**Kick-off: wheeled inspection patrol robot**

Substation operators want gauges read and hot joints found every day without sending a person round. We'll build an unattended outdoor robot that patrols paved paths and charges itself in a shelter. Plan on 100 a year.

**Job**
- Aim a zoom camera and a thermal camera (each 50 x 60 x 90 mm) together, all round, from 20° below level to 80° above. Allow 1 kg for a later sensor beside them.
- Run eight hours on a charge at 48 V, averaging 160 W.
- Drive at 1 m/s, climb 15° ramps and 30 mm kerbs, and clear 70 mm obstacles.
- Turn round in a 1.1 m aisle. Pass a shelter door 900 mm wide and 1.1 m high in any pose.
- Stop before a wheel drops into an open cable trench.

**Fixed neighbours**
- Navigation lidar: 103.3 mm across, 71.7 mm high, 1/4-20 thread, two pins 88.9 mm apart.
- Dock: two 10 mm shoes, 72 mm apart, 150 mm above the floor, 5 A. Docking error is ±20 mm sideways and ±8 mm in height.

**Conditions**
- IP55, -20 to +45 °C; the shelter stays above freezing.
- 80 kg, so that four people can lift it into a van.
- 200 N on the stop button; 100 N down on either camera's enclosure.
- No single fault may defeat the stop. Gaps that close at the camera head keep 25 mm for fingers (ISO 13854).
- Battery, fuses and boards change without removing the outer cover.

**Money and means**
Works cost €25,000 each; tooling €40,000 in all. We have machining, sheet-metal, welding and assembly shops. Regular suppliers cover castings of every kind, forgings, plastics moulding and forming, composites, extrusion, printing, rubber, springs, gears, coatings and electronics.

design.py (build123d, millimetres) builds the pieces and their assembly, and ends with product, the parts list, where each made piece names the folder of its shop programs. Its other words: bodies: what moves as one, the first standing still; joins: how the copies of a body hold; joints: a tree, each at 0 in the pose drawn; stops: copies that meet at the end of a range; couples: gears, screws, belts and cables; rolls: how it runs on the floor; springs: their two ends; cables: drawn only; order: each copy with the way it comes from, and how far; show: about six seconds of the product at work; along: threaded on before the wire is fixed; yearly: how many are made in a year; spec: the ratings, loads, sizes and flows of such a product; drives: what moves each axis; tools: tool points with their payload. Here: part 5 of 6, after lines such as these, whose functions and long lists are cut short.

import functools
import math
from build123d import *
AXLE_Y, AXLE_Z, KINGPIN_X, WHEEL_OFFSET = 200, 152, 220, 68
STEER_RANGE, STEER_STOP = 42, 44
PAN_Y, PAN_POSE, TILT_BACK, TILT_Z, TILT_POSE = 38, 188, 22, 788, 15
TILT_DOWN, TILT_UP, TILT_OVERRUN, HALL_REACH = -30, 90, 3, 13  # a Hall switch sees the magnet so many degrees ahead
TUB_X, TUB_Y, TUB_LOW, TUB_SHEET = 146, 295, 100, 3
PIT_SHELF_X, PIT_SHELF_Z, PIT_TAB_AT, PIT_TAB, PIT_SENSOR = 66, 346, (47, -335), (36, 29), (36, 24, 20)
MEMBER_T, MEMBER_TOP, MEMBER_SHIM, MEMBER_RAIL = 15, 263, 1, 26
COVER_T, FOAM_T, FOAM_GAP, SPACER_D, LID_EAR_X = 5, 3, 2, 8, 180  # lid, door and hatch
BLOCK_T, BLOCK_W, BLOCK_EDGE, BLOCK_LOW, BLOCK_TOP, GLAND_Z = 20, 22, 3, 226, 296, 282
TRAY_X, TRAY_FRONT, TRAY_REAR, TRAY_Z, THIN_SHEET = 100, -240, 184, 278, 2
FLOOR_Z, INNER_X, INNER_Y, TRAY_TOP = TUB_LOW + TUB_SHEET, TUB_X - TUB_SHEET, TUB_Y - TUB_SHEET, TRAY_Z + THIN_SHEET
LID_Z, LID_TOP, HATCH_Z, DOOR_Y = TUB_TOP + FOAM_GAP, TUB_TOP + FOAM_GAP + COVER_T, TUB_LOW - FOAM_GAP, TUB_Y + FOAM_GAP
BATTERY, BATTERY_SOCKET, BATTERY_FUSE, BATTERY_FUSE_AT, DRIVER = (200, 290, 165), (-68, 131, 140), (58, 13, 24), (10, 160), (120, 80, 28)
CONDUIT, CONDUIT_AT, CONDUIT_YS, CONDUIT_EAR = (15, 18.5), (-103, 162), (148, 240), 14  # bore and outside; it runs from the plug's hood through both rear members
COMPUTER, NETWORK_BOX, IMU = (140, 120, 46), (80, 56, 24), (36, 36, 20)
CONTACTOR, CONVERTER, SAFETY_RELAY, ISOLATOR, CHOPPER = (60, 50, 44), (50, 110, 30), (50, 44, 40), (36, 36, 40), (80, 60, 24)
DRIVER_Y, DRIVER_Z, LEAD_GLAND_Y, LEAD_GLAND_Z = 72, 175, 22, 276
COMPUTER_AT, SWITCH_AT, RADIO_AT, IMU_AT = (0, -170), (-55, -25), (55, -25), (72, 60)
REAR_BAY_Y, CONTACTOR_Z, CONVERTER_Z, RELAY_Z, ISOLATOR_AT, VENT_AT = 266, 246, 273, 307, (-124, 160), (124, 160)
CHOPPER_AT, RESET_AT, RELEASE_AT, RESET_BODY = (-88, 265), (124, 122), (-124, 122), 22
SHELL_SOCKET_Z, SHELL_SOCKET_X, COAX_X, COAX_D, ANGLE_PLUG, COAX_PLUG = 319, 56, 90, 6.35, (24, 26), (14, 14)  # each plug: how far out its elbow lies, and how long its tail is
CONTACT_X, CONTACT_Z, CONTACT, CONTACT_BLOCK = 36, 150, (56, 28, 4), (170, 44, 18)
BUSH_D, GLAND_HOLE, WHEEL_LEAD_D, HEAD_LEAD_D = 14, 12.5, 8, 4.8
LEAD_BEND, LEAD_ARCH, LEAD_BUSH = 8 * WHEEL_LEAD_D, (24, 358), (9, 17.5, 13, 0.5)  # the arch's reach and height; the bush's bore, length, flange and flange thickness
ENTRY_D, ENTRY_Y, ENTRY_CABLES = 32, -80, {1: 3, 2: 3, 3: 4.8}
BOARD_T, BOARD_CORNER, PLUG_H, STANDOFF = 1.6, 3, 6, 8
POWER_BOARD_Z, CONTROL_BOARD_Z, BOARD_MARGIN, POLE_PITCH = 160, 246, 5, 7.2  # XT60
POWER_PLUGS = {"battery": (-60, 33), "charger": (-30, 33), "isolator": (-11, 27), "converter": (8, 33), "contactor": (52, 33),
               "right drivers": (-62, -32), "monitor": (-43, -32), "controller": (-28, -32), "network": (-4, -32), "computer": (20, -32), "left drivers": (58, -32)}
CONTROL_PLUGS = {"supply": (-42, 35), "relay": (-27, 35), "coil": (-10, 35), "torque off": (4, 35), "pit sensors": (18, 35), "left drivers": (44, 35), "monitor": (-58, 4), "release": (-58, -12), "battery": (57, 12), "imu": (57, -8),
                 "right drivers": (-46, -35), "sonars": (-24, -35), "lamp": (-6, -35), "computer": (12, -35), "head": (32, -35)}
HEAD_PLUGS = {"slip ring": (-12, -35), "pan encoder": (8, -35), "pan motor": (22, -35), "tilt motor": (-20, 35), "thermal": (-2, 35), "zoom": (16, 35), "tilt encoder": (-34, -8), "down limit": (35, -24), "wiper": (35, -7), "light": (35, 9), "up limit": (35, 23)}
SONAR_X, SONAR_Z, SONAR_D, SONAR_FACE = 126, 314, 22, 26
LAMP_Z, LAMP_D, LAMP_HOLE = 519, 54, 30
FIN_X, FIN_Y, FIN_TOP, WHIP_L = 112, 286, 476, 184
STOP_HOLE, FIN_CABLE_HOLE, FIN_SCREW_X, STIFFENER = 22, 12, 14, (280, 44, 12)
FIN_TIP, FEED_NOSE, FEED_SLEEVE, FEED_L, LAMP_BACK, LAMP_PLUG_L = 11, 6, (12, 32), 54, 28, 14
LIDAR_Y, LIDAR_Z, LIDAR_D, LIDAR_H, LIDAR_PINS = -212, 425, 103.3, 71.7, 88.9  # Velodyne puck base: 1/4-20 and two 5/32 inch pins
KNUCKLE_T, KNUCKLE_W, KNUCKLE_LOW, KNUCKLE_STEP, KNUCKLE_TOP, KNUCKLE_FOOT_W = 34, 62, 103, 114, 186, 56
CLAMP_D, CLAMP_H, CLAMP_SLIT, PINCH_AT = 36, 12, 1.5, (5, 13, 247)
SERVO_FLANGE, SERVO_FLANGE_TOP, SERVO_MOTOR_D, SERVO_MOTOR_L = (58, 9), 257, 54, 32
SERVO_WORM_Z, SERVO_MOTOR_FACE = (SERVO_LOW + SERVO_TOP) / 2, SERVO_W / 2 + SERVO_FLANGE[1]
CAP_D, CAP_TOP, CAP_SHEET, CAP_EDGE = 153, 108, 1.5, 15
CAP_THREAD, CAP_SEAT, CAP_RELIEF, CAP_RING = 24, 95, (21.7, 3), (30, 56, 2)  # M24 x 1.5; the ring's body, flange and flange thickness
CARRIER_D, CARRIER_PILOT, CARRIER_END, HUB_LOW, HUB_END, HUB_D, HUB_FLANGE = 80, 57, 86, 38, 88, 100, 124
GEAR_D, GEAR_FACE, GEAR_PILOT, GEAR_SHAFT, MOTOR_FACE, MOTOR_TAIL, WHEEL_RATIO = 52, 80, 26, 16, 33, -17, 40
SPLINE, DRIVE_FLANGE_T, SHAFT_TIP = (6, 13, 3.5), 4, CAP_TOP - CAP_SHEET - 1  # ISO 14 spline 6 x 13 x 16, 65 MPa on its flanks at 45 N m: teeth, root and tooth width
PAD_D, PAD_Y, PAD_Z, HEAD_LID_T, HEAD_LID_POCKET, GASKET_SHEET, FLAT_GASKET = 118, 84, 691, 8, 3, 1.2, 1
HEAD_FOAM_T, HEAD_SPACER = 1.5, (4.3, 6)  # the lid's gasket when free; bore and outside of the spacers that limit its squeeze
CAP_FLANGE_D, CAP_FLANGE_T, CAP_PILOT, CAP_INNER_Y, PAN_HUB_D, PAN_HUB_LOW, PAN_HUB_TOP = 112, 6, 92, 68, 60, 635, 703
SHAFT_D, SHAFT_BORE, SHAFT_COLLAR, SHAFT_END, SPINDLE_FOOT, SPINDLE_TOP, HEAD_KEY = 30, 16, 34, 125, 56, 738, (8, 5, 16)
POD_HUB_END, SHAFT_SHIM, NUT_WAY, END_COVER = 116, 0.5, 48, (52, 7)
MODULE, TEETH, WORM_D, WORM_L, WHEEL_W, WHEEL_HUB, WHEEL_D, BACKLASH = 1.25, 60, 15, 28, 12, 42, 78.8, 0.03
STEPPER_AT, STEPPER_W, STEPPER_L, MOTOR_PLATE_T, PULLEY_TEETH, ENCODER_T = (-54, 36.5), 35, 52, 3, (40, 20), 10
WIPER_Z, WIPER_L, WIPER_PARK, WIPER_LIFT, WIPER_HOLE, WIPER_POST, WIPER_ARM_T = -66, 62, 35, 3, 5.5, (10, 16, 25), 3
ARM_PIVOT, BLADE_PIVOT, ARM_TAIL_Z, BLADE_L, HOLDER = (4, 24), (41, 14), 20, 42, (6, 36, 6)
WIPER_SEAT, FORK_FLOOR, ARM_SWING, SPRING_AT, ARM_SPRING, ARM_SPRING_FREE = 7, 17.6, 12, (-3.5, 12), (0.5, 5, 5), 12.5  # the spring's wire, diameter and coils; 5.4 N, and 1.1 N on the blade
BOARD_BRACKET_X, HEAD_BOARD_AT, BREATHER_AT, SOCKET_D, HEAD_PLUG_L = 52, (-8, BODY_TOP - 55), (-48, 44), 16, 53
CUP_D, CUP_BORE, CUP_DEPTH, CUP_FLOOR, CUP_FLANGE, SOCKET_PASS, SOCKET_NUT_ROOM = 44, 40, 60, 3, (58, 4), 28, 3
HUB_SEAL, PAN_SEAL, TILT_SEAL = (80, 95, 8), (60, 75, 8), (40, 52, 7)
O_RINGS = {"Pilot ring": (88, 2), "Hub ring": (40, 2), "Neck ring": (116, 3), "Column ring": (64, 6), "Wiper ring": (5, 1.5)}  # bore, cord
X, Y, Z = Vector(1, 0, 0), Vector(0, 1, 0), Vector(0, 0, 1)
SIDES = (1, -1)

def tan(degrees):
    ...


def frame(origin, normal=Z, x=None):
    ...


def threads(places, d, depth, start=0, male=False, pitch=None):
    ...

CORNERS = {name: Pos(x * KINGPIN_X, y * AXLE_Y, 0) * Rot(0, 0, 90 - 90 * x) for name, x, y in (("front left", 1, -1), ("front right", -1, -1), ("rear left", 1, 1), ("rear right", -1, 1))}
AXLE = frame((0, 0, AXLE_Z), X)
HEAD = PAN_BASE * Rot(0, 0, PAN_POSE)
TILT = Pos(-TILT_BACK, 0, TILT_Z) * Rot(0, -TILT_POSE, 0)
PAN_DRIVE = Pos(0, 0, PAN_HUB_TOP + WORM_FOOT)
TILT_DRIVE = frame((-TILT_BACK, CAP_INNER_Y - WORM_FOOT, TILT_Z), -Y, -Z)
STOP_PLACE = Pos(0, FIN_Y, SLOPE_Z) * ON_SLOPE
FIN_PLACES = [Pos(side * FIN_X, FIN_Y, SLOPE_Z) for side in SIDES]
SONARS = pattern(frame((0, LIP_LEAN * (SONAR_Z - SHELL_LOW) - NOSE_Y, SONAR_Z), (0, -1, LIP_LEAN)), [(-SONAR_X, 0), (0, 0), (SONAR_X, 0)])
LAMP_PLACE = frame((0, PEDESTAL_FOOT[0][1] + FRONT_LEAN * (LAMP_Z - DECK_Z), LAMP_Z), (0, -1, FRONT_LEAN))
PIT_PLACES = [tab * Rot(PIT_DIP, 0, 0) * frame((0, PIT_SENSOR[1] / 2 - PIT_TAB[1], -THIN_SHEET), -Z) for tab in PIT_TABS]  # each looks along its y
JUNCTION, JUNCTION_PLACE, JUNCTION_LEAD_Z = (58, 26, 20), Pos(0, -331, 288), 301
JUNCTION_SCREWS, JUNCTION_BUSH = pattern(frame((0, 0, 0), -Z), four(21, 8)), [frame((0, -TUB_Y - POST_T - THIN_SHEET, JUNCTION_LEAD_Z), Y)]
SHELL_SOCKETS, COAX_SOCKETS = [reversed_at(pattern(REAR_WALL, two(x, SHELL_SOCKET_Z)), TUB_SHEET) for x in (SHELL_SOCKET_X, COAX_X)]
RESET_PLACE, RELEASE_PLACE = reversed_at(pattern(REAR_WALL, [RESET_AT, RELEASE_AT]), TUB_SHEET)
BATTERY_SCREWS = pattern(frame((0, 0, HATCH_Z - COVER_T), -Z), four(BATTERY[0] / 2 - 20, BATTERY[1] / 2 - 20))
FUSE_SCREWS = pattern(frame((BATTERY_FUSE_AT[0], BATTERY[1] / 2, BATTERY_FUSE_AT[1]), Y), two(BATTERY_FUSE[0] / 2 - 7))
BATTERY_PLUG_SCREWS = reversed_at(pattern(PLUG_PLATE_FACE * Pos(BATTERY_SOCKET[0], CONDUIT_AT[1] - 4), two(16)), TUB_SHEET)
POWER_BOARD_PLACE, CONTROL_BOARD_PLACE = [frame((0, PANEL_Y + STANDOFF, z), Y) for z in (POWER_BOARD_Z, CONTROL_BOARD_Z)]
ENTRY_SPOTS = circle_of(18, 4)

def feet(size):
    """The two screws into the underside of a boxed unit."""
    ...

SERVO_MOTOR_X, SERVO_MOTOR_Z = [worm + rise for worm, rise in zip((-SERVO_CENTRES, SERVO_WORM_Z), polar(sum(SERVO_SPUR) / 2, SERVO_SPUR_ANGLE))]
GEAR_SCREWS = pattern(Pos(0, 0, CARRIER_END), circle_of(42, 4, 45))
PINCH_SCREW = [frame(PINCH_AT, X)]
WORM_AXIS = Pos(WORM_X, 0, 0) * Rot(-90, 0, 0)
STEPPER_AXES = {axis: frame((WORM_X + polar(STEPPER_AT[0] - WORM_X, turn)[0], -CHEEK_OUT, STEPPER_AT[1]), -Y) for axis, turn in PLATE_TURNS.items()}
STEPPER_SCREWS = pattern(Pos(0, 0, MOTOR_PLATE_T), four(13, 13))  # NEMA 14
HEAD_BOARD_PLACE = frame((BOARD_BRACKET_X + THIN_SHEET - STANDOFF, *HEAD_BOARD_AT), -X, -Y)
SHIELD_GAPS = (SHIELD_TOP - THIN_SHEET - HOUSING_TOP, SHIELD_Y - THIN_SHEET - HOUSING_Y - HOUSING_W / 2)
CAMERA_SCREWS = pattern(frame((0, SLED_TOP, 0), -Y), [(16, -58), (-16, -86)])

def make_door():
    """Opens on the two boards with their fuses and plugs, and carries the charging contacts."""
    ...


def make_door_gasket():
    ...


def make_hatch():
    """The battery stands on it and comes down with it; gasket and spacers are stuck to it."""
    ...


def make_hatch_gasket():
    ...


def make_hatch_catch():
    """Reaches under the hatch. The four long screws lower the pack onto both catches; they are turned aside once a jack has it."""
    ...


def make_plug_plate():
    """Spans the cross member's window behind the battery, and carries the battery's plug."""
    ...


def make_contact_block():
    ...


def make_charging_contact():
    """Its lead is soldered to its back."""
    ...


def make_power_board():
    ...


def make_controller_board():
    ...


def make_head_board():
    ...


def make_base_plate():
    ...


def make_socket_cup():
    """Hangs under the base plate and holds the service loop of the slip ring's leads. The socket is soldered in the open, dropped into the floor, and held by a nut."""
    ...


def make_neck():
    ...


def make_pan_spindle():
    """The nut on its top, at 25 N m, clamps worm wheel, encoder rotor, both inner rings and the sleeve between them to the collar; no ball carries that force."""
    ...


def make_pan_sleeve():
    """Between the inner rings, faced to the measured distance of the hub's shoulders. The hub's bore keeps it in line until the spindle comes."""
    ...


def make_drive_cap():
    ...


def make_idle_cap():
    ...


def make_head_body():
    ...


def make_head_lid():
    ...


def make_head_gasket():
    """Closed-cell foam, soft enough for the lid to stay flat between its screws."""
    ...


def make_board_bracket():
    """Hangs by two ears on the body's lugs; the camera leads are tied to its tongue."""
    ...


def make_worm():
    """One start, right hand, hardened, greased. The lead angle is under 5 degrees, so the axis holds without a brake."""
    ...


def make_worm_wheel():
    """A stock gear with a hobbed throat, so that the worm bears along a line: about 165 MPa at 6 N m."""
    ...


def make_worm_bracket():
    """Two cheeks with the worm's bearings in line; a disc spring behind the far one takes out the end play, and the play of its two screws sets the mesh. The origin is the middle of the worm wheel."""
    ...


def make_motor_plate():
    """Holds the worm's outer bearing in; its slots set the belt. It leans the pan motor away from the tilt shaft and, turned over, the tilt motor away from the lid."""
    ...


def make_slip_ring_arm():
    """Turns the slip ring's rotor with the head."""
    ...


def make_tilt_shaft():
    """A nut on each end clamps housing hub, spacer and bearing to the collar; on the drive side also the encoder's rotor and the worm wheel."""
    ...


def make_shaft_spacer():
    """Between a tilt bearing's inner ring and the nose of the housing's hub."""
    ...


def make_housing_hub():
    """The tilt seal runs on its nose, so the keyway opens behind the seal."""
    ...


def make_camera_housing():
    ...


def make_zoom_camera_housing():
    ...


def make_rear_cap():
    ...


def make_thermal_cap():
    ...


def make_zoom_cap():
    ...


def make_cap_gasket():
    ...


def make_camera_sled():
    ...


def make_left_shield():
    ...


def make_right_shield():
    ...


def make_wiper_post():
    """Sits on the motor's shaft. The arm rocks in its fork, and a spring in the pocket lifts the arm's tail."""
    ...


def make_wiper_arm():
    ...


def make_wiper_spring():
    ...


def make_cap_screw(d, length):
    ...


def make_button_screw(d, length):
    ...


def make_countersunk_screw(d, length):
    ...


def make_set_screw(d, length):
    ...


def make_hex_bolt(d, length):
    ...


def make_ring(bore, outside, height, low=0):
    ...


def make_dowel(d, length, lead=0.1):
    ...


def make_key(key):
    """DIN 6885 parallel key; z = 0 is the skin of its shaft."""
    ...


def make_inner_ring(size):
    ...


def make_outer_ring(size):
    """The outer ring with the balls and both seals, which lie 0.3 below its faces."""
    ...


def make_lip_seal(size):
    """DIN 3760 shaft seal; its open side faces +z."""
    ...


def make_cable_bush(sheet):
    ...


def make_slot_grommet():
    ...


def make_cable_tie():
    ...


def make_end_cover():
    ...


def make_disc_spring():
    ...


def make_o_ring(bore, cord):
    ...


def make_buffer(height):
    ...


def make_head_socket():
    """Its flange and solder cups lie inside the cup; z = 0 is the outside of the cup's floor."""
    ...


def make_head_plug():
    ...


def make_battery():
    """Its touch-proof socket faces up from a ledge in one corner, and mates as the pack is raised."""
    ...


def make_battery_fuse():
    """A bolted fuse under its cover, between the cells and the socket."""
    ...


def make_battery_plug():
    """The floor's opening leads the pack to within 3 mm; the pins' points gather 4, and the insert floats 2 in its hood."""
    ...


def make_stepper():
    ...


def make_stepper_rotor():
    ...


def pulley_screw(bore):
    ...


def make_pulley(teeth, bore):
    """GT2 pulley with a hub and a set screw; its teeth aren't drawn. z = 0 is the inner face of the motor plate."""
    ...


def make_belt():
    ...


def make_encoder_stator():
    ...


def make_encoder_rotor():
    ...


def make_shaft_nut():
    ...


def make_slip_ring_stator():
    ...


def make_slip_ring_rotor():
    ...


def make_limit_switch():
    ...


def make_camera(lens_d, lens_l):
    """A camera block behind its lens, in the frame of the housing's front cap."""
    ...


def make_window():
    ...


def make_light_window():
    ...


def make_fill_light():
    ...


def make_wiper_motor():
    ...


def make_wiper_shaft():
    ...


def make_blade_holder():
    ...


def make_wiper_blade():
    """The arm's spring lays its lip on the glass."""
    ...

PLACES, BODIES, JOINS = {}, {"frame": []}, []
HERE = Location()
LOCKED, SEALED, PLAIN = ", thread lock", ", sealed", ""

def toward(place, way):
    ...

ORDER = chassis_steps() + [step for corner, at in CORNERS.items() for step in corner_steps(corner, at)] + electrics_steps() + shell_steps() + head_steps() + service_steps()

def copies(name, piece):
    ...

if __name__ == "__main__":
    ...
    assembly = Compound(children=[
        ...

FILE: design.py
        *copies("Bearing 6806 outer ring", make_outer_ring("6806")),  # Bearing 6806 outer ring
        *copies("Head body", make_head_body()),  # Head body
        *copies("Vent patch", make_dowel(12, 0.3, 0.004)),  # Vent patch
        *copies("Pan spindle", make_pan_spindle()),  # Pan spindle
        *copies("Pan sleeve", make_pan_sleeve()),  # Pan sleeve
        *copies("Axis encoder", make_encoder_stator()),  # Axis encoder
        *copies("Axis encoder rotor", make_encoder_rotor()),  # Axis encoder rotor
        *copies("Cap screw M3x10, thread lock", make_cap_screw(3, 10)),  # Cap screw M3x10, thread lock
        *copies("Key 8x5x16", make_key(HEAD_KEY)),  # Key 8x5x16
        *copies("Worm wheel", make_worm_wheel()),  # Worm wheel
        *copies("Shaft nut", make_shaft_nut()),  # Shaft nut
        *copies("Slip ring", make_slip_ring_stator()),  # Slip ring
        *copies("Slip ring rotor", make_slip_ring_rotor()),  # Slip ring rotor
        *copies("Cap screw M2.5x6, thread lock", make_cap_screw(2.5, 6)),  # Cap screw M2.5x6, thread lock
        *copies("Worm", make_worm()),  # Worm
        *copies("Bearing 698 inner ring", make_inner_ring("698")),  # Bearing 698 inner ring
        *copies("Bearing 698 outer ring", make_outer_ring("698")),  # Bearing 698 outer ring
        *copies("Worm bracket", make_worm_bracket()),  # Worm bracket
        *copies("Disc spring", make_disc_spring()),  # Disc spring
        *copies("Motor plate", make_motor_plate()),  # Motor plate
        *copies("Button screw M3x8, thread lock", make_button_screw(3, 8)),  # Button screw M3x8, thread lock
        *copies("Stepper motor", make_stepper()),  # Stepper motor
        *copies("Stepper rotor", make_stepper_rotor()),  # Stepper rotor
        *copies("Worm pulley", make_pulley(PULLEY_TEETH[0], 8)),  # Worm pulley
        *copies("Set screw M3x5, thread lock", make_set_screw(3, 5)),  # Set screw M3x5, thread lock
        *copies("Motor pulley", make_pulley(PULLEY_TEETH[1], 5)),  # Motor pulley
        *copies("Belt", make_belt()),  # Belt
        *copies("Cap screw M4x20, sealed", make_cap_screw(4, 20)),  # Cap screw M4x20, sealed
        *copies("Slip ring arm", make_slip_ring_arm()),  # Slip ring arm
        *copies("Button screw M3x6, thread lock", make_button_screw(3, 6)),  # Button screw M3x6, thread lock
        *copies("Tilt shaft", make_tilt_shaft()),  # Tilt shaft
        *copies("Magnet", make_dowel(6, 3, 0.03)),  # Magnet
        *copies("Slot grommet", make_slot_grommet()),  # Slot grommet
        *copies("Shaft shim", make_ring(SHAFT_D + 0.1, SHAFT_COLLAR + 1, SHAFT_SHIM)),  # Shaft shim
        *copies("Drive cap", make_drive_cap()),  # Drive cap
        *copies("Tilt seal", make_lip_seal(TILT_SEAL)),  # Tilt seal
        *copies("Idle cap", make_idle_cap()),  # Idle cap
        *copies("Limit switch", make_limit_switch()),  # Limit switch
        *copies("Button screw M3x12, thread lock", make_button_screw(3, 12)),  # Button screw M3x12, thread lock
        *copies("Cap screw M4x25, sealed", make_cap_screw(4, 25)),  # Cap screw M4x25, sealed
        *copies("Board bracket", make_board_bracket()),  # Board bracket
        *copies("Head board", make_head_board()),  # Head board
        *copies("Cable tie", make_cable_tie()),  # Cable tie
        *copies("Head lid", make_head_lid()),  # Head lid
        *copies("Head gasket", make_head_gasket()),  # Head gasket
        *copies("Head lid spacer", make_ring(*HEAD_SPACER, FLAT_GASKET)),  # Head lid spacer
        *copies("Neck", make_neck()),  # Neck
        *copies("Pan seal", make_lip_seal(PAN_SEAL)),  # Pan seal
        *copies("Base plate", make_base_plate()),  # Base plate
        *copies("Neck ring", make_o_ring(*O_RINGS["Neck ring"])),  # Neck ring
        *copies("Cap screw M5x16, thread lock", make_cap_screw(5, 16)),  # Cap screw M5x16, thread lock
        *copies("Socket cup", make_socket_cup()),  # Socket cup
        *copies("Head socket", make_head_socket()),  # Head socket
        *copies("Head plug", make_head_plug()),  # Head plug
        *copies("Column ring", make_o_ring(*O_RINGS["Column ring"])),  # Column ring
        *copies("Washer M6", make_ring(6.4, 12, 1.6)),  # Washer M6
        *copies("Hex bolt M6x40, thread lock", make_hex_bolt(6, 40)),  # Hex bolt M6x40, thread lock
        *copies("Shaft spacer", make_shaft_spacer()),  # Shaft spacer
        *copies("Housing hub", make_housing_hub()),  # Housing hub
        *copies("Hub ring", make_o_ring(*O_RINGS["Hub ring"])),  # Hub ring
        *copies("Camera housing", make_camera_housing()),  # Camera housing
        *copies("Zoom camera housing", make_zoom_camera_housing()),  # Zoom camera housing
        *copies("End cover", make_end_cover()),  # End cover
        *copies("Thermal cap", make_thermal_cap()),  # Thermal cap
        *copies("Thermal window", make_window()),  # Thermal window
        *copies("Camera sled", make_camera_sled()),  # Camera sled
        *copies("Thermal camera", make_camera(36, 30)),  # Thermal camera
        *copies("Cap gasket", make_cap_gasket()),  # Cap gasket
        *copies("Rear cap", make_rear_cap()),  # Rear cap
        *copies("Cap screw M3x12, thread lock", make_cap_screw(3, 12)),  # Cap screw M3x12, thread lock
        *copies("Buffer 9", make_buffer(SHIELD_GAPS[0])),  # Buffer 9
        *copies("Buffer 7", make_buffer(SHIELD_GAPS[1])),  # Buffer 7
        *copies("Shield spacer", make_ring(4.3, 10, SHIELD_GAPS[1])),  # Shield spacer
        *copies("Left shield", make_left_shield()),  # Left shield
        *copies("Button screw M4x16, thread lock", make_button_screw(4, 16)),  # Button screw M4x16, thread lock
        *copies("Zoom cap", make_zoom_cap()),  # Zoom cap
        *copies("Zoom window", make_window()),  # Zoom window
        *copies("Zoom camera", make_camera(44, 12)),  # Zoom camera
        *copies("Light window", make_light_window()),  # Light window
        *copies("Fill light", make_fill_light()),  # Fill light
        *copies("Wiper ring", make_o_ring(*O_RINGS["Wiper ring"])),  # Wiper ring
        *copies("Wiper motor", make_wiper_motor()),  # Wiper motor
        *copies("Wiper shaft", make_wiper_shaft()),  # Wiper shaft
        *copies("Wiper post", make_wiper_post()),  # Wiper post
        *copies("Wiper spring", make_wiper_spring()),  # Wiper spring
        *copies("Blade holder", make_blade_holder()),  # Blade holder
        *copies("Dowel 2x6", make_dowel(2, 6)),  # Dowel 2x6
        *copies("Dowel 2x10", make_dowel(2, 10)),  # Dowel 2x10
        *copies("Wiper arm", make_wiper_arm()),  # Wiper arm
        *copies("Wiper blade", make_wiper_blade()),  # Wiper blade
        *copies("Right shield", make_right_shield()),  # Right shield
        *copies("Power board", make_power_board()),  # Power board
        *copies("Controller board", make_controller_board()),  # Controller board
        *copies("Door", make_door()),  # Door
        *copies("Door bush", make_cable_bush(COVER_T)),  # Door bush
        *copies("Contact block", make_contact_block()),  # Contact block
        *copies("Charging contact", make_charging_contact()),  # Charging contact
        *copies("Countersunk screw M4x12", make_countersunk_screw(4, 12)),  # Countersunk screw M4x12
        *copies("Door gasket", make_door_gasket()),  # Door gasket
        *copies("Hatch", make_hatch()),  # Hatch
        *copies("Battery", make_battery()),  # Battery
        *copies("Battery fuse", make_battery_fuse()),  # Battery fuse
        *copies("Countersunk screw M4x20", make_countersunk_screw(4, 20)),  # Countersunk screw M4x20
        *copies("Battery plug", make_battery_plug()),  # Battery plug
        *copies("Plug plate", make_plug_plate()),  # Plug plate
        *copies("Conduit", make_ring(*CONDUIT, CONDUIT_YS[1] - CONDUIT_YS[0])),  # Conduit
        *copies("Hatch gasket", make_hatch_gasket()),  # Hatch gasket
        *copies("Hatch catch", make_hatch_catch()),  # Hatch catch
        *copies("Button screw M5x20, sealed", make_button_screw(5, 20)),  # Button screw M5x20, sealed
    ])

WHITE, BARE, BLACK = "#f0eee6 paint", "aluminium", "black plastic"
AL, SHEET_AL, CAST_AL, STAINLESS = "aluminium 6061-T6", "aluminium 5052-H32", "aluminium A356", "stainless steel 304"
MADE = {
    "Tub": (SHEET_AL, WHITE), "Front wall": (SHEET_AL, WHITE), "Rear wall": (SHEET_AL, WHITE), "Front plate": (SHEET_AL, WHITE), "Nose post": (AL, WHITE),
    "Sensor bracket": (SHEET_AL, WHITE), "Cross member": (AL, BARE), "Keel": (AL, WHITE), "Lid": (AL, BARE), "Lid gasket": ("foam", "black rubber"), "Gland block": (AL, WHITE),
    "Door": (AL, WHITE), "Door gasket": ("foam", "black rubber"), "Hatch": (AL, WHITE), "Hatch gasket": ("foam", "black rubber"), "Board panel": (SHEET_AL, BARE), "Deck stiffener": (SHEET_AL, BARE),
    "Tray": (SHEET_AL, BARE), "Contact block": ("ABS", BLACK), "Charging contact": ("copper", "nickel"),
    "Power board": ("FR4", "green"), "Controller board": ("FR4", "green"), "Head board": ("FR4", "green"),
    "Column tube": (AL, BARE), "Column flange": (AL, BARE), "Lidar post": (AL, BARE),
    "Deck": ("ASA", WHITE), "Wing": ("ASA", WHITE), "Pedestal front": (SHEET_AL, WHITE), "Pedestal left": (SHEET_AL, WHITE), "Pedestal right": (SHEET_AL, WHITE), "Tail plate": (SHEET_AL, WHITE),
    "Antenna fin": ("PA12", WHITE), "Lidar collar": ("PA12", "black paint"),
    "Corner bracket": (AL, BARE), "Upper arm": (AL, BARE), "Knuckle": (AL, BARE), "Upper kingpin": ("alloy steel 42CrMo4", "#c8b060 zinc steel"), "Lower kingpin": ("alloy steel 42CrMo4", "#c8b060 zinc steel"),
    "Carrier": (AL, BARE), "Hub": (AL, BARE), "Drive flange": ("steel C45", "zinc steel"), "Inner rim": (AL, BARE), "Outer rim": (AL, BARE), "Hub cap": ("aluminium 1050-H14", BARE),
    "Base plate": (AL, WHITE), "Neck": (CAST_AL, WHITE), "Pan spindle": ("stainless steel 303", "stainless steel"), "Pan hub": (AL, BARE), "Drive cap": (AL, WHITE), "Idle cap": (AL, WHITE),
    "Head body": (CAST_AL, WHITE), "Head lid": (AL, WHITE), "Head gasket": ("foam", "black rubber"), "Board bracket": (SHEET_AL, BARE),
    "Worm": ("alloy steel 42CrMo4", "steel"), "Worm bracket": (AL, BARE), "Motor plate": (SHEET_AL, BARE), "Slip ring arm": (SHEET_AL, BARE),
    "Tilt shaft": ("stainless steel 303", "stainless steel"), "Housing hub": (AL, BARE), "Camera housing": ("aluminium 6063-T6", WHITE),
    "Rear cap": (AL, WHITE), "Thermal cap": (AL, WHITE), "Zoom cap": (AL, WHITE), "Cap gasket": ("rubber EPDM", "black rubber"), "Camera sled": (SHEET_AL, BARE),
    "Left shield": (SHEET_AL, WHITE), "Right shield": (SHEET_AL, WHITE), "Wiper arm": (AL, BARE),
    "Wiper post": (AL, BARE), "Wiper spring": (STAINLESS, "stainless steel"), "Shaft spacer": (AL, BARE), "Relief patch": (SHEET_AL, WHITE), "Member shim": (SHEET_AL, BARE), "Hatch catch": (AL, BARE),
    "Pan sleeve": (AL, BARE), "Socket cup": (AL, BARE), "Cap ring": (AL, BARE), "Plug plate": (SHEET_AL, BARE), "Zoom camera housing": ("aluminium 6063-T6", WHITE),
}
PLANNED = {"Drive flange": {"threads": threads([Pos(0, 0, SHAFT_TIP)], CAP_THREAD, SHAFT_TIP - CAP_SEAT - CAP_RELIEF[1], male=True)},
           "Cap ring": {"threads": threads([frame((0, 0, CAP_SEAT), -Z)], CAP_THREAD, CAP_TOP - CAP_SHEET - CAP_SEAT)}}
GEARMOTOR = "brushless servo motor 48 V 200 W 3000 rpm with planetary gearbox 40:1, splined shaft, brake 1 N m 24 V and encoder, 8 mm hybrid lead, IP65"
SERVO = "worm servo actuator 48 V 80 W, 225:1: flat brushless motor 0.2 N m, spur stage, worm set on 30 mm centres with a slip clutch at 35 N m, absolute encoder on its hollow output with clamping hub, IP65"
STEPPER, ENCODER = "stepper motor NEMA 14 x 52, 24 V 1.5 A, 0.4 N m", "hollow-shaft absolute encoder, 30 mm bore, 5 V"
LIDAR, SLIP_RING, WIPER = "16-line lidar scanner 24 V 8 W, 103 mm", "capsule slip ring, 12 ways of 2 A, with Ethernet", "geared wiper motor 24 V 3 W with position potentiometer"
HEAD_CONNECTOR, COAX_SOCKET = "screened circular connector, 12 ways of 3 A, rear-mounted socket M16 x 1.5 for a panel nut, and keyed plug", "sealed SMA bulkhead socket with its nut"
LAMP, BLADE = "signal lamp LED 24 V 1 W, green, 30 mm panel mount, with M8 plug", "wiper blade, 42 mm, in a stainless holder"
ANTENNA = "sleeve dipole antenna 2.4 GHz for radome mounting, SMA socket, screw-on whip with loading coil"
PACK = "LiFePO4 battery pack 48 V 30 Ah, 15 cells, 60 A, with its own bolted 70 A fuse, protection board, thermistor, charge gauge on CAN and drawer socket"


def bought(what, finish, grams, material=None, **more):
    return {"bought": what, "finish": finish, "grams": grams, **({"material": material} if material else {}), **more}


def boxed(what, finish, grams, size):
    return bought(what, finish, grams, threads=threads(feet(size), 4, 10))


def fine_thread(d, top, length, male=True, pitch=1.5):
    return threads([Pos(0, 0, top)], d, length, male=male, pitch=pitch)


STANDARD = {"Cap screw": "ISO4762", "Button screw": "ISO7380", "Countersunk screw": "ISO10642", "Set screw": "ISO4026", "Hex bolt": "ISO4017", "Lock nut": "ISO7040", "Washer": "ISO7089", "Dowel": "ISO2338"}
BOUGHT = {name: {"bought": f"{STANDARD[kind]} {size}", "material": STAINLESS, "finish": "stainless steel"} for name in PLACES for kind, _, size in [name.split(",")[0].rpartition(" ")] if kind in STANDARD}
BOUGHT |= {name: {"bought": f"ORING {bore}x{cord}", "material": "rubber NBR", "finish": "black rubber"} for name, (bore, cord) in O_RINGS.items()}
BOUGHT |= {f"Buffer {height:g}": {"bought": f"FOOT 12x{height:g}", "finish": "black rubber"} for height in SHIELD_GAPS} | {
    "Cap screw M5x16" + SEALED: {"bought": "ISO4762 M5x16", "material": STAINLESS, "finish": "black paint"},
    "Clinch nut": {"bought": "CLINCH M5"}, "Standoff": {"bought": "STANDOFF M3x8"},
    "Tapping screw": {"bought": "TAPPING 3.5x13"}, "Cable gland M12": {"bought": "GLAND M12", "finish": BLACK}, "Cable gland M16": {"bought": "GLAND M16", "finish": BLACK}, "Magnet": {"bought": "MAGNET 6x3"},
    "Bearing 6003 inner ring": bought("ball bearing 6003-2RS C3, 17 x 35 x 10", "steel", 13), "Bearing 6003 outer ring": bought("ball bearing 6003-2RS C3, 17 x 35 x 10", "steel", 26),
    "Bearing 698 inner ring": {"bought": "BEARING 698"}, "Bearing 698 outer ring": {"bought": "BEARING 698"},
    "Bearing 6813 inner ring": bought("ball bearing 6813-2RS C4, 65 x 85 x 10", "steel", 45), "Bearing 6813 outer ring": bought("ball bearing 6813-2RS C4, 65 x 85 x 10", "steel", 85),
    "Bearing 6806 inner ring": bought("ball bearing 6806-2RS, 30 x 42 x 7", "steel", 9), "Bearing 6806 outer ring": bought("ball bearing 6806-2RS, 30 x 42 x 7", "steel", 17),
    "Hub seal": bought("shaft seal DIN 3760, 80 x 95 x 8", "black rubber", 25, "rubber NBR"), "Pan seal": bought("shaft seal DIN 3760, 60 x 75 x 8", "black rubber", 18, "rubber NBR"),
    "Tilt seal": bought("shaft seal DIN 3760, 40 x 52 x 7", "black rubber", 9, "rubber NBR"),
    "Circlip": bought("circlip DIN 471, 65 x 2.5", "blackened steel", 18, "spring steel", flexible=True),
    "Key 8x5x16": bought("parallel key DIN 6885, low form, 8 x 5 x 16", "steel", 5),
    "Gland nut": bought("gland lock nut M12 x 1.5", BLACK, 1, threads=fine_thread(12, 4, 4, False)),
    "Panel nut M16": bought("panel nut M16 x 1.5", "nickel", 4, threads=fine_thread(SOCKET_D, 4, 4, False)),
    "Panel nut M22": bought("panel nut M22 x 1.5", BLACK, 2, threads=fine_thread(STOP_HOLE, 4, 4, False)),
    "Panel nut M30": bought("panel nut M30 x 1.5", BLACK, 3, threads=fine_thread(LAMP_HOLE, 4, 4, False)),
    "Shaft nut": bought("slotted lock nut KM6, M30 x 1.5, thread lock", "steel", 45, threads=fine_thread(SHAFT_D, 7, 7, False)),
    "Shaft shim": bought("shim ring 30 x 35 x 0.5", "steel", 1), "Disc spring": bought("disc spring DIN 2093 C 18, 18 x 9.2 x 0.45, 1.05 high", "blackened steel", 0.7, "spring steel", flexible=True),
    "End cover": bought("sealing end cover 52 x 7", "black rubber", 16, "rubber NBR"), "Slot grommet": bought("oval grommet sleeve 13 x 28", "black rubber", 1, "rubber EPDM"),
    "Cable tie": bought("cable tie 2.5 x 100", BLACK, 0.3, "PA6"), "Sealing washer 16": bought("sealing washer 16 x 20.5 x 1.2", "black rubber", 0.2, "rubber EPDM"),
    "Lidar screw": bought("cap screw 1/4-20 x 5/8, thread lock", "stainless steel", 7, threads=threads([HERE], 6.35, 15.9, male=True)),
    "Weld stud": bought("capacitor-discharge weld stud M5 x 12, AlMg3", BARE, 1, SHEET_AL, threads=threads([Pos(0, 0, 12)], 5, 11, male=True)),
    "Shield spacer": bought("spacer 4.3 x 10 x 7, aluminium", BARE, 1),
    "Vent plug": bought("membrane vent plug M12 x 1.5", BLACK, 3, threads=fine_thread(12, 0, 8)),
    "Sealing washer 12": bought("sealing washer 12 x 16.5 x 1.2", "black rubber", 0.2, "rubber EPDM"), "Sealing washer 22": bought("sealing washer 22 x 26.5 x 1.2", "black rubber", 0.3, "rubber EPDM"),
    "Cable bush": bought("nylon cable bush for a 14 mm hole, 3 mm sheet", BLACK, 0.5, "PA6"), "Door bush": bought("nylon cable bush for a 14 mm hole, 5 mm plate", BLACK, 0.6, "PA6"),
    "Cable entry": bought("membrane cable entry grommet, 32 mm, four ways", "black rubber", 8, "rubber EPDM"),
    "Head lid spacer": bought("spacer 4.3 x 6 x 1, stainless", "stainless steel", 0.1, STAINLESS),
    "Cover spacer": bought("spacer 5.3 x 8 x 2, stainless", "stainless steel", 0.5, STAINLESS), "Large washer": bought("washer ISO 7093, 5.3 x 15 x 1.2", "stainless steel", 1.5, STAINLESS),
    "Shell sleeve": bought("flanged spacer sleeve 5.2 x 8 x 6", WHITE, 1, AL), "Vent patch": bought("vent membrane on a self-adhesive polyester ring, 12 mm", "white plastic", 0.1, "PET"),
    "Head socket": bought(HEAD_CONNECTOR, "nickel", 14, threads=fine_thread(SOCKET_D, SOCKET_NUT_ROOM + 3, 8) + fine_thread(12, SOCKET_NUT_ROOM + 13, 9, pitch=1)),
    "Head plug": bought(HEAD_CONNECTOR, BLACK, 30, threads=fine_thread(12, 13, 9, False, 1)),
    "Panel socket": bought("M12 panel socket, four ways of 4 A, M16 x 1.5, IP67", "nickel", 14, threads=fine_thread(SOCKET_D, 0, 10) + fine_thread(12, 13, 9, pitch=1)),
    "Shell plug": bought("M12 angled plug, four ways of 4 A, keyed, IP67", BLACK, 16, threads=fine_thread(12, 13, 9, False, 1)), "Socket cap": bought("M12 sealing cap", BLACK, 2, threads=fine_thread(12, 13, 9, False, 1)),
    "Antenna socket": bought(COAX_SOCKET, "brass", 4, threads=fine_thread(COAX_D, 10, 12, pitch=0.7)), "Antenna socket nut": bought(COAX_SOCKET, "brass", 0.6, threads=fine_thread(COAX_D, 2, 2, False, 0.7)),
    "Antenna plug": bought("sealed SMA angled plug", "brass", 6, threads=fine_thread(COAX_D, 10, 6, False, 0.7)),
    "Rubber mount": bought("rubber mount 15 x 15, two M5 studs", "black rubber", 9, threads=threads([HERE, Pos(0, 0, TRAY_Z - MEMBER_TOP + 10)], 5, 10, male=True)),
    "Tyre": bought("scooter tyre 57-203, foam filled", "black rubber", 1500, "rubber NR"),
    "Wheel motor stator": bought(GEARMOTOR, "black paint", 430), "Wheel motor rotor": bought(GEARMOTOR, "steel", 190), "Wheel brake": bought(GEARMOTOR, "blackened steel", 140),
    "Wheel encoder": bought(GEARMOTOR, BLACK, 20), "Wheel reducer output": bought(GEARMOTOR, "steel", 300),
    "Wheel reducer case": bought(GEARMOTOR, "steel", 330, threads=threads(GEAR_SCREWS, 4, 9, CARRIER_END - GEAR_FACE)),
    "Steering servo case, right-handed": bought(SERVO, "#8c1c14 paint", 380), "Steering servo case, left-handed": bought(SERVO, "#8c1c14 paint", 380),
    "Steering servo motor": bought(SERVO, "#4a4628 paint", 330), "Steering servo plug": bought(SERVO, "blackened steel", 8), "Steering servo output": bought(SERVO, "steel", 250, threads=threads(PINCH_SCREW, 5, 11, PINCH_AT[0] + CLAMP_SLIT / 2)),
    "Battery": bought(PACK, "#2c4a7a paint", 14000, threads=threads(BATTERY_SCREWS, 5, 14, COVER_T) + threads(FUSE_SCREWS, 4, 9, BATTERY_FUSE[1])), "Battery fuse": bought(PACK, BLACK, 40),
    "Battery plug": bought("floating drawer plug, two ways of 75 A and three signal ways, with guide pins and conduit hood", BLACK, 130, threads=threads(BATTERY_PLUG_SCREWS, 4, 10, TUB_SHEET)),
    "Conduit": bought("cable conduit 15 x 18.5, 92 long", BLACK, 9, "PA6"), "Lead bush": bought("flanged polymer plain bush 9 x 10 x 17.5", BLACK, 0.5, "acetal (POM)"),
    "Motor driver": boxed("dual brushless servo driver 48 V 2 x 15 A, CAN, safe torque off, brake output with release input", "black paint", 320, DRIVER),
    "Brake chopper": boxed("brake chopper 57 V with 3.3 ohm resistor, 1 kW peak, 150 W on a wall", "black paint", 190, CHOPPER),
    "Computer": boxed("fanless computer 24 V 25 W", "black paint", 900, COMPUTER), "Ethernet switch": boxed("five-port Ethernet switch 24 V 3 W, two ports single-pair", "dark grey paint", 150, NETWORK_BOX),
    "Radio": boxed("wireless bridge 24 V 5 W with two antenna sockets", "dark grey paint", 150, NETWORK_BOX), "Inertial unit": boxed("inertial sensor 5 V", "orange paint", 40, IMU),
    "Contactor": boxed("DC contactor 48 V 100 A, 24 V coil, mirror contact", BLACK, 200, CONTACTOR), "Converter": boxed("DC converter 48 V to 24 V 150 W", BARE, 300, CONVERTER),
    "Safety relay": boxed("two-channel safety relay 24 V, contacts 6 A, monitored reset", "yellow plastic", 110, SAFETY_RELAY), "Pit sensor": boxed("infrared time-of-flight range sensor 24 V, 2 m, 100 Hz, RS-485, IP67", BLACK, 30, PIT_SENSOR),
    "Isolator": bought("two-pole key isolator switch 48 V 63 A", BLACK, 140, threads=fine_thread(STOP_HOLE, 0, 16)),
    "Reset button": bought("push button 16 mm, 24 V, IP67", "#2050b0 plastic", 12, threads=fine_thread(SOCKET_D, 0, 14)),
    "Junction box": bought("two-way sensor junction box, IP67", BLACK, 30, threads=threads(JUNCTION_SCREWS, 3, 8)),
    "Emergency stop button": bought("emergency stop button 22 mm, two contacts, 24 V", "red plastic", 45, threads=fine_thread(STOP_HOLE, 0, 12)),
    "Lamp base": bought(LAMP, BLACK, 35, threads=fine_thread(LAMP_HOLE, 0, 28)), "Lamp lens": bought(LAMP, "#38f090 plastic", 15), "Lamp plug": bought(LAMP, BLACK, 3),
    "Ultrasonic sensor": bought("ultrasonic range sensor 24 V, RS-485, 22 mm", WHITE, 15),
    "Whip antenna": bought(ANTENNA, "stainless steel", 12, threads=threads([HERE], 4, 8, male=True)), "Antenna feed": bought(ANTENNA, "brass", 16, threads=threads([HERE], 4, 9.5, 0.5)),
    "Lidar base": bought(LIDAR, BARE, 300, threads=threads([frame((0, 0, 0), -Z)], 6.35, 8)), "Lidar window": bought(LIDAR, "#0c1a14 plastic", 380), "Lidar cap": bought(LIDAR, BARE, 150),
    "Stepper motor": bought(STEPPER, "black paint", 250, threads=threads(STEPPER_SCREWS, 3, 6, MOTOR_PLATE_T)), "Stepper rotor": bought(STEPPER, "steel", 70),
    "Worm wheel": bought("throated worm wheel DIN 3975, module 1.25, 60 teeth, CuSn12, for a 15 mm worm of one start, 30 mm bore with keyway", "bronze", 440, "phosphor bronze"),
    "Worm pulley": bought("GT2 pulley, 40 teeth, 8 mm bore", BARE, 14, threads=threads(pulley_screw(8), 3, 4.5)),
    "Motor pulley": bought("GT2 pulley, 20 teeth, 5 mm bore", BARE, 6, threads=threads(pulley_screw(5), 3, 4.5)),
    "Belt": bought("toothed belt GT2, 6 mm wide, 136 mm", "black rubber", 2, "rubber CR"),
    "Axis encoder": bought(ENCODER, BLACK, 25), "Axis encoder rotor": bought(ENCODER, "steel", 20),
    "Slip ring": bought(SLIP_RING, BLACK, 12), "Slip ring rotor": bought(SLIP_RING, BLACK, 4),
    "Limit switch": bought("Hall limit switch 5 V", BLACK, 3),
    "Thermal camera": bought("thermal camera core 12 V 3 W, 640 x 480, 25 mm lens, single-pair Ethernet", "dark grey paint", 420, threads=threads(CAMERA_SCREWS, 3, 6)),
    "Zoom camera": bought("zoom block camera 12 V 5 W, 30x, single-pair Ethernet", "black paint", 320, threads=threads(CAMERA_SCREWS, 3, 6)),
    "Thermal window": bought("infrared window 46 x 3, chalcogenide glass", "dark grey glass", 22, "glass"), "Zoom window": bought("glass window 46 x 3", "clear", 12, "glass"),
    "Light window": bought("glass window 38 x 28 x 3", "clear", 7, "glass"), "Fill light": bought("LED fill light 24 V 3 W", BARE, 40),
    "Wiper motor": bought(WIPER, "steel", 45), "Wiper shaft": bought(WIPER, "stainless steel", 5), "Wiper blade": bought(BLADE, "black rubber", 1, "rubber EPDM"), "Blade holder": bought(BLADE, "stainless steel", 4, STAINLESS),
}


def hinge(name, on, moves, place, way=Z, **more):
    return {"name": name, "type": "hinge", "on": on, "moves": moves, "at": tuple(place.position), "axis": toward(place, way), **more}


JOINTS, COUPLES, DRIVES, WIPER_AT = [], [], [], PLACES["Wiper post"][0]
for k, (corner, at) in enumerate(CORNERS.items(), 1):
    steer, wheel, rotor = f"{corner} steering", f"{corner} wheel", f"{corner} rotor"
    JOINTS += [hinge(steer, "frame", f"{corner} knuckle", at * Pos(0, 0, AXLE_Z), range=[-STEER_RANGE, STEER_RANGE]),
               hinge(wheel, f"{corner} knuckle", wheel, at * AXLE * Pos(0, 0, WHEEL_OFFSET)), hinge(rotor, f"{corner} knuckle", rotor, at * AXLE)]
    COUPLES.append({"follows": rotor, "drive": wheel, "ratio": WHEEL_RATIO, "between": [f"Wheel motor rotor-{k}", f"Wheel reducer output-{k}"], "unit": True})
    case = f"Steering servo case, {'right' if k in (1, 4) else 'left'}-handed-{1 + (k > 2)}"
    DRIVES += [{"joint": steer, "by": [case, f"Steering servo output-{k}"], "rated": 12, "peak": 25, "speed": 90},
               {"joint": wheel, "by": [f"Wheel motor stator-{k}", f"Wheel motor rotor-{k}"], "rated": 23, "peak": 45, "speed": 450, "brake": True}]

JOINTS += [hinge("pan", "frame", "head", HEAD * Pos(0, 0, PAN_HUB_TOP)),
           hinge("tilt", "head", "cameras", HEAD * TILT, -Y, range=[TILT_DOWN - TILT_POSE, TILT_UP - TILT_POSE]),
           hinge("wiper", "cameras", "wiper", WIPER_AT, range=[0, 2 * WIPER_PARK]),
           hinge("wiper arm", "wiper", "wiper arm", WIPER_AT * Pos(0, *ARM_PIVOT), X, range=[0, ARM_SWING])]
for k, (axis, at, ratio, speed) in enumerate((("pan", HEAD * PAN_DRIVE, -TEETH, 60), ("tilt", HEAD * TILT_DRIVE, TEETH, 30)), 1):
    JOINTS += [hinge(f"{axis} worm", "head", f"{axis} worm", at * WORM_AXIS), hinge(f"{axis} rotor", "head", f"{axis} rotor", at * STEPPER_AXES[axis], -Z)]
    COUPLES += [{"follows": f"{axis} worm", "drive": axis, "ratio": ratio, "between": [f"Worm-{k}", f"Worm wheel-{k}"]},
                {"follows": f"{axis} rotor", "drive": f"{axis} worm", "between": [f"Motor pulley-{k}", f"Worm pulley-{k}"], "belt": f"Belt-{k}"}]
    DRIVES.append({"joint": axis, "by": [f"Stepper motor-{k}", f"Stepper rotor-{k}"], "rated": 6, "peak": 10, "speed": speed})
DRIVES.append({"joint": "wiper", "by": ["Wiper motor-1", "Wiper shaft-1"], "rated": 0.3, "peak": 0.6, "speed": 120})
SPIN_TURN = {f"{corner} steering": math.copysign(STEER_RANGE, at.position.X * at.position.Y) for corner, at in CORNERS.items()}  # every axle points at the robot's middle


def cable(d, *runs):
    """A cable through corner points, bent there at 3.2 diameters, or at the radius that a fourth number gives. A run is a body, a frame, and points in that frame."""
    points = [(body, (place * Pos(*spot[:3])).position, (*spot, 3.2 * d)[3]) for body, place, *spots in runs for spot in spots]
    ways = [(b[1] - a[1]).normalized() for a, b in zip(points, points[1:])]
    through = [(*points[0][:2], ways[0])]
    for (body, here, radius), before, after in zip(points[1:], ways, ways[1:]):
        cut = radius * tan(before.get_angle(after) / 2)
        through += [(body, here - before * cut, before), (body, here + after * cut, after)] if cut > 0.1 else [(body, here, after)]
        if cut > 5 * d:
            through.insert(-1, (body, here + (after - before).normalized() * (math.hypot(radius, cut) - radius), (before + after).normalized()))
    through.append((*points[-1][:2], ways[-1]))
    return {"d": d, "finish": "black rubber", "through": [[body, tuple(spot), tuple(way)] for body, spot, way in through]}


def fixed_cable(d, *spots):
    return cable(d, ("frame", HERE, *spots))


def plug(place, spot, bay, *more):
    """The mouth of a plug behind the door, the point before it where its cable turns, and the heights that it then rises to."""
    x, y, z = (place * Pos(*spot, BOARD_T + PLUG_H)).position
    return [(x, y, z), (x, bay, z), *[(x, bay, loom) for loom in more]]


def power(name, bay, *loom):
    return plug(POWER_BOARD_PLACE, POWER_PLUGS[name], bay, *loom)


def control(name, bay, *loom):
    return plug(CONTROL_BOARD_PLACE, CONTROL_PLUGS[name], bay, *loom)


def poles(name, bay, turned=False):
    """The plus and the minus pole of a power plug, each as its mouth and the point before it."""
    return [[(x + side * POLE_PITCH / 2, y, z) for x, y, z in power(name, bay)] for side in (SIDES if turned else SIDES[::-1])]


def entry(way, *heights):
    x, y = ENTRY_SPOTS[way]
    return [(x, ENTRY_Y + y, z) for z in heights]


def at_depth(place, *depths):
    """Points on a socket's axis, so far behind its face."""
    return [tuple((place * Pos(0, 0, -depth)).position) for depth in depths]


def head_plug(name, out):
    """The mouth of a plug on the head board, and a point so far in front of it."""
    return [tuple((HEAD_BOARD_PLACE * Pos(*HEAD_PLUGS[name], BOARD_T + PLUG_H + z)).position) for z in (0, out)]


def power_cables():
    """Single cores of 6 mm2 between battery, isolator, power board and contactor. The battery's leads lie fast in their conduit; none moves with the pack."""
    (x, z), (y, mouth), isolator_side, contactor_low = CONDUIT_AT, CONDUIT_YS, ISOLATOR_AT[0] + ISOLATOR[0] / 2, CONTACTOR_Z - CONTACTOR[0] / 2
    plus, minus = poles("battery", 272)
    cables = [
        fixed_cable(5, (x - 4, y, z), (x - 4, mouth + 3, z), (x - 7, INNER_Y - ISOLATOR[2], z)),
        fixed_cable(5, (x + 3, y, z - 2), (x + 3, 272, z - 2), (minus[1][0], 272, z - 2), *minus[::-1]),
        fixed_cable(5, *plus, (-85, 272, 148), (isolator_side, 272, 148)),
        fixed_cable(5, *power("isolator", 280, 168), (isolator_side, 280, 168)),
        fixed_cable(5, *power("converter", 280, 200), (-128, 280, 200), (-128, 280, CONVERTER_Z - CONVERTER[1] / 2)),
    ]
    for k, (bay, lane) in enumerate(((282, 116), (269, 134))):
        pole = poles("contactor", bay)[k]
        cables.append(fixed_cable(5, *pole, (lane, *pole[1][1:]), (lane, bay, contactor_low)))
    for side, name in zip(SIDES, ("left drivers", "right drivers")):
        contact_x, charger = side * CONTACT_X, [(x + side * 2.5, y, z) for x, y, z in power("charger", 286)]
        cables += [
            fixed_cable(3, (contact_x, DOOR_Y + COVER_T + CONTACT_BLOCK[2], CONTACT_Z), (contact_x, 286, CONTACT_Z), (contact_x, 286, 178), (2 * contact_x, 286, 178), (2 * contact_x, *charger[1][1:]), *charger[::-1]),  # its loop lets the door open
            fixed_cable(9, (side * (INNER_X - 13), DRIVER_Y - DRIVER[0] / 2, 160), (side * (INNER_X - 13), DRIVER[0] / 2 - DRIVER_Y, 160)),
        ]
        for k, (bay, lane) in enumerate(((267, 103), (274, 110))):
            pole = poles(name, bay)[(side < 0) == k]
            cables.append(fixed_cable(4.2, *pole, (side * lane, *pole[1][1:]), (side * lane, 162, pole[1][2]), (side * (lane + 19), 146, pole[1][2]), (side * (lane + 19), DRIVER_Y + DRIVER[0] / 2, pole[1][2])))
    return cables


def chassis_cables():
    driver_top, lane, relay_face, contactor_low = DRIVER_Z + DRIVER[1] / 2, INNER_X - DRIVER[2] + 7, INNER_X - SAFETY_RELAY[2], CONTACTOR_Z - CONTACTOR[0] / 2
    link_x, link_z, link = CONDUIT_AT[0] + 3, CONDUIT_AT[1] + 4, control("battery", 263)
    reset, release = at_depth(RESET_PLACE, RESET_BODY - FLAT_GASKET, 42), at_depth(RELEASE_PLACE, 10 - FLAT_GASKET, 32)
    cables = [
        fixed_cable(3, (link_x, CONDUIT_YS[0], link_z), (link_x, 252, link_z), (-94, 254, 203), (link[0][0] - 24, 254, 203), (link[0][0], 263, 203), *link[::-1]),
        fixed_cable(4, (120, REAR_BAY_Y, RELAY_Z - SAFETY_RELAY[1] / 2), (120, REAR_BAY_Y, CONTACTOR_Z + CONTACTOR[0] / 2)),
        *[fixed_cable(3, *control(name, bay, z), (88, bay, z), (88, bay, 300), (relay_face, bay, 300)) for name, bay, z in (("relay", 284, 246), ("coil", 279.5, 242), ("torque off", 271, 240))],
        fixed_cable(3, *reset, (*reset[1][:2], contactor_low)),  # it goes on to the relay through the contactor's mirror contact
        fixed_cable(3, *release, (-90, *release[1][1:]), (-90, release[1][1], control("release", 260)[1][2]), *control("release", release[1][1])[::-1]),
        fixed_cable(3, *power("controller", 263), *control("supply", 263)[::-1]),
        fixed_cable(3, *power("monitor", 263), *control("monitor", 263)[::-1]),
        fixed_cable(7, (INNER_X - 13, CHOPPER_AT[0], CHOPPER_AT[1] - CHOPPER[1] / 2), (INNER_X - 13, CHOPPER_AT[0], driver_top)),
        fixed_cable(3, *power("network", 275, 317), (-30, 200, 317), (-30, -10, 317), (-30, -10, TRAY_TOP + NETWORK_BOX[2])),
        fixed_cable(3, *power("computer", 275, 316), (44, 20, 316), (44, COMPUTER_AT[1] + COMPUTER[1] / 2, 316)),
        fixed_cable(3, *control("computer", 262, 310), (-13, 150, 310), (-13, COMPUTER_AT[1] + COMPUTER[1] / 2, 310)),
        fixed_cable(3, *control("imu", 262, 312), (*IMU_AT, 312), (*IMU_AT, TRAY_TOP + IMU[2])),
        fixed_cable(5, (-55, COMPUTER_AT[1] + COMPUTER[1] / 2, 292), (-55, SWITCH_AT[1] - NETWORK_BOX[1] / 2, 292)),
        fixed_cable(5, (SWITCH_AT[0] + NETWORK_BOX[0] / 2, SWITCH_AT[1], 292), (RADIO_AT[0] - NETWORK_BOX[0] / 2, RADIO_AT[1], 292)),
    ]
    for side, name in zip(SIDES, ("left drivers", "right drivers")):
        cables += [
            fixed_cable(4, *control(name, 266, 308), (side * 92, 220, 308), (side * lane, 84, 308), (side * lane, 84, driver_top)),
            fixed_cable(4, (side * (lane + 8), DRIVER_Y - DRIVER[0] / 2, 195), (side * (lane + 8), DRIVER[0] / 2 - DRIVER_Y, 195)),
        ]
    return cables


def corner_cables(corner, at):
    """The wheel's lead rises through the kingpin and arches free under the wing to its gland amidships. The servo's cable doesn't move."""
    hand, wall, gland, outlet = math.copysign(1, -at.position.X * at.position.Y), INNER_X - KINGPIN_X, AXLE_Y - LEAD_GLAND_Y, AXLE_Z + GEAR_D / 2 + 2.5
    driver_top, driver_end, motor = DRIVER_Z + DRIVER[1] / 2, AXLE_Y - DRIVER_Y - DRIVER[0] / 2, (SERVO_MOTOR_X, hand * (SERVO_MOTOR_FACE + SERVO_MOTOR_L / 2))
    arch = [(0, 0, LEAD_ARCH[1], LEAD_BEND), (LEAD_ARCH[0], hand * gland, LEAD_GLAND_Z, LEAD_BEND)]
    return [
        cable(WHEEL_LEAD_D, (f"{corner} knuckle", at, (0, 0, outlet), (0, 0, KNUCKLE_TOP + 4)), ("frame", at, *arch, (wall - 35, hand * gland, LEAD_GLAND_Z), (wall - 21, hand * gland, driver_top))),
        cable(5, ("frame", at, (*motor, SERVO_MOTOR_Z + SERVO_MOTOR_D / 2), (*motor, GLAND_Z + 3), (-14, hand * 28, GLAND_Z), (-14, 0, GLAND_Z), (wall - 22, 0, GLAND_Z),
                  (wall - 22, hand * (driver_end - 20), GLAND_Z), (wall - 22, hand * (driver_end - 20), driver_top - 8), (wall - 16, hand * driver_end, driver_top - 8))),
    ]


def shell_cables():
    """The lidar's lead has a loop under the lid, and the lamp's one in the pedestal. What is on the shell plugs into the rear wall."""
    tail, stop, unit_top = -SONARS[0].position.Y - 20, (STOP_PLACE * Pos(10, 0, -20)).position, TRAY_TOP + NETWORK_BOX[2]
    lamp, plug_y, plug_z = at_depth(LAMP_PLACE, LAMP_BACK + LAMP_PLUG_L + 12, LAMP_BACK + LAMP_PLUG_L), TUB_Y + FLAT_GASKET + ANGLE_PLUG[0], SHELL_SOCKET_Z + ANGLE_PLUG[1]
    socket_y, link_y, link_z, junction_y = TUB_Y + FLAT_GASKET - 10, tail + 7, SONAR_Z, JUNCTION_PLACE.position.Y
    cables = [
        fixed_cable(4.8, (0, LIDAR_Y + LIDAR_D / 2, LIDAR_Z + 3.5), *entry(3, LIDAR_Z + 3.5, 322), (-108, -95, 322), (-108, -42, 322), (-35, -42, 322), (-35, -42, unit_top)),
        fixed_cable(3, *control("lamp", 262, 328), (-20, 225, 328), (-20, 0, 328), *entry(1, 328, 435), (55, -60, 445), (55, -45, 470), (-40, -50, 470), (-40, *lamp[0][1:]), *lamp),
        fixed_cable(3, *control("pit sensors", 262, 316), (-24, -20, 316), *entry(2, 316, 360), (-60, -150, 360), (-60, -280, 360), (0, -300, 345), (0, -300, JUNCTION_LEAD_Z), (0, junction_y + JUNCTION[1] / 2, JUNCTION_LEAD_Z)),
        fixed_cable(4, tuple(stop), (30, stop.Y, stop.Z), (30, plug_y, 361), (SHELL_SOCKET_X, plug_y, 361), (SHELL_SOCKET_X, plug_y, plug_z)),
        fixed_cable(4, (SHELL_SOCKET_X, socket_y, SHELL_SOCKET_Z), (SHELL_SOCKET_X, 255, SHELL_SOCKET_Z), (INNER_X - SAFETY_RELAY[2], 255, SHELL_SOCKET_Z)),
        fixed_cable(3, *control("sonars", 272, SHELL_SOCKET_Z), (-SHELL_SOCKET_X, 272, SHELL_SOCKET_Z), (-SHELL_SOCKET_X, socket_y, SHELL_SOCKET_Z)),
        fixed_cable(3, (-SHELL_SOCKET_X, plug_y, plug_z), (-SHELL_SOCKET_X, plug_y, 358), (-90, link_y - 18, 352), (-SONAR_X, link_y - 18, 352), (-SONAR_X, link_y, SONAR_Z + SONAR_D / 2)),
        fixed_cable(3, (SONAR_X, link_y, SONAR_Z + SONAR_D / 2), (SONAR_X, link_y - 14, 350), (150, 322, 362), (165, 200, 395), (165, -200, 395), (150, -322, 362), (SONAR_X, 14 - link_y, 350), (SONAR_X, -link_y, SONAR_Z + SONAR_D / 2)),
    ]
    for side, fin, pit, coax in zip(SIDES, FIN_PLACES, PIT_PLACES, sorted(COAX_SOCKETS, key=lambda place: -place.position.X)):
        x, elbow_y, radio_x = coax.position.X, TUB_Y + COAX_PLUG[0], RADIO_AT[0] + side * 20
        cables += [
            fixed_cable(3, (side * (SONAR_X - SONAR_D / 2), link_y, link_z), (side * SONAR_D / 2, link_y, link_z)),
            fixed_cable(3, (side * (SONAR_X - SONAR_D / 2), -link_y, link_z), (side * 103, -link_y, link_z), (side * 103, -330, PIT_SHELF_Z + 12), (side * 22, -330, PIT_SHELF_Z + 12),
                        (side * 22, -346, PIT_SHELF_Z + 4), (side * 22, -link_y, link_z), (side * SONAR_D / 2, -link_y, link_z)),
            fixed_cable(3, (side * JUNCTION[0] / 2, junction_y, JUNCTION_LEAD_Z), *at_depth(pit, -PIT_SENSOR[2] - 20, -PIT_SENSOR[2])),
            fixed_cable(3, (side * FIN_X, FIN_Y, FIN_TOP - FEED_L), (side * FIN_X, FIN_Y, 366), (x, elbow_y, 358), (x, elbow_y, SHELL_SOCKET_Z + COAX_PLUG[1])),
            fixed_cable(3, (x, TUB_Y - 9, SHELL_SOCKET_Z), (x, 262, SHELL_SOCKET_Z), (x, 240, 333), (radio_x, 100, 333), (radio_x, RADIO_AT[1], 333), (radio_x, RADIO_AT[1], unit_top)),
        ]
    return cables
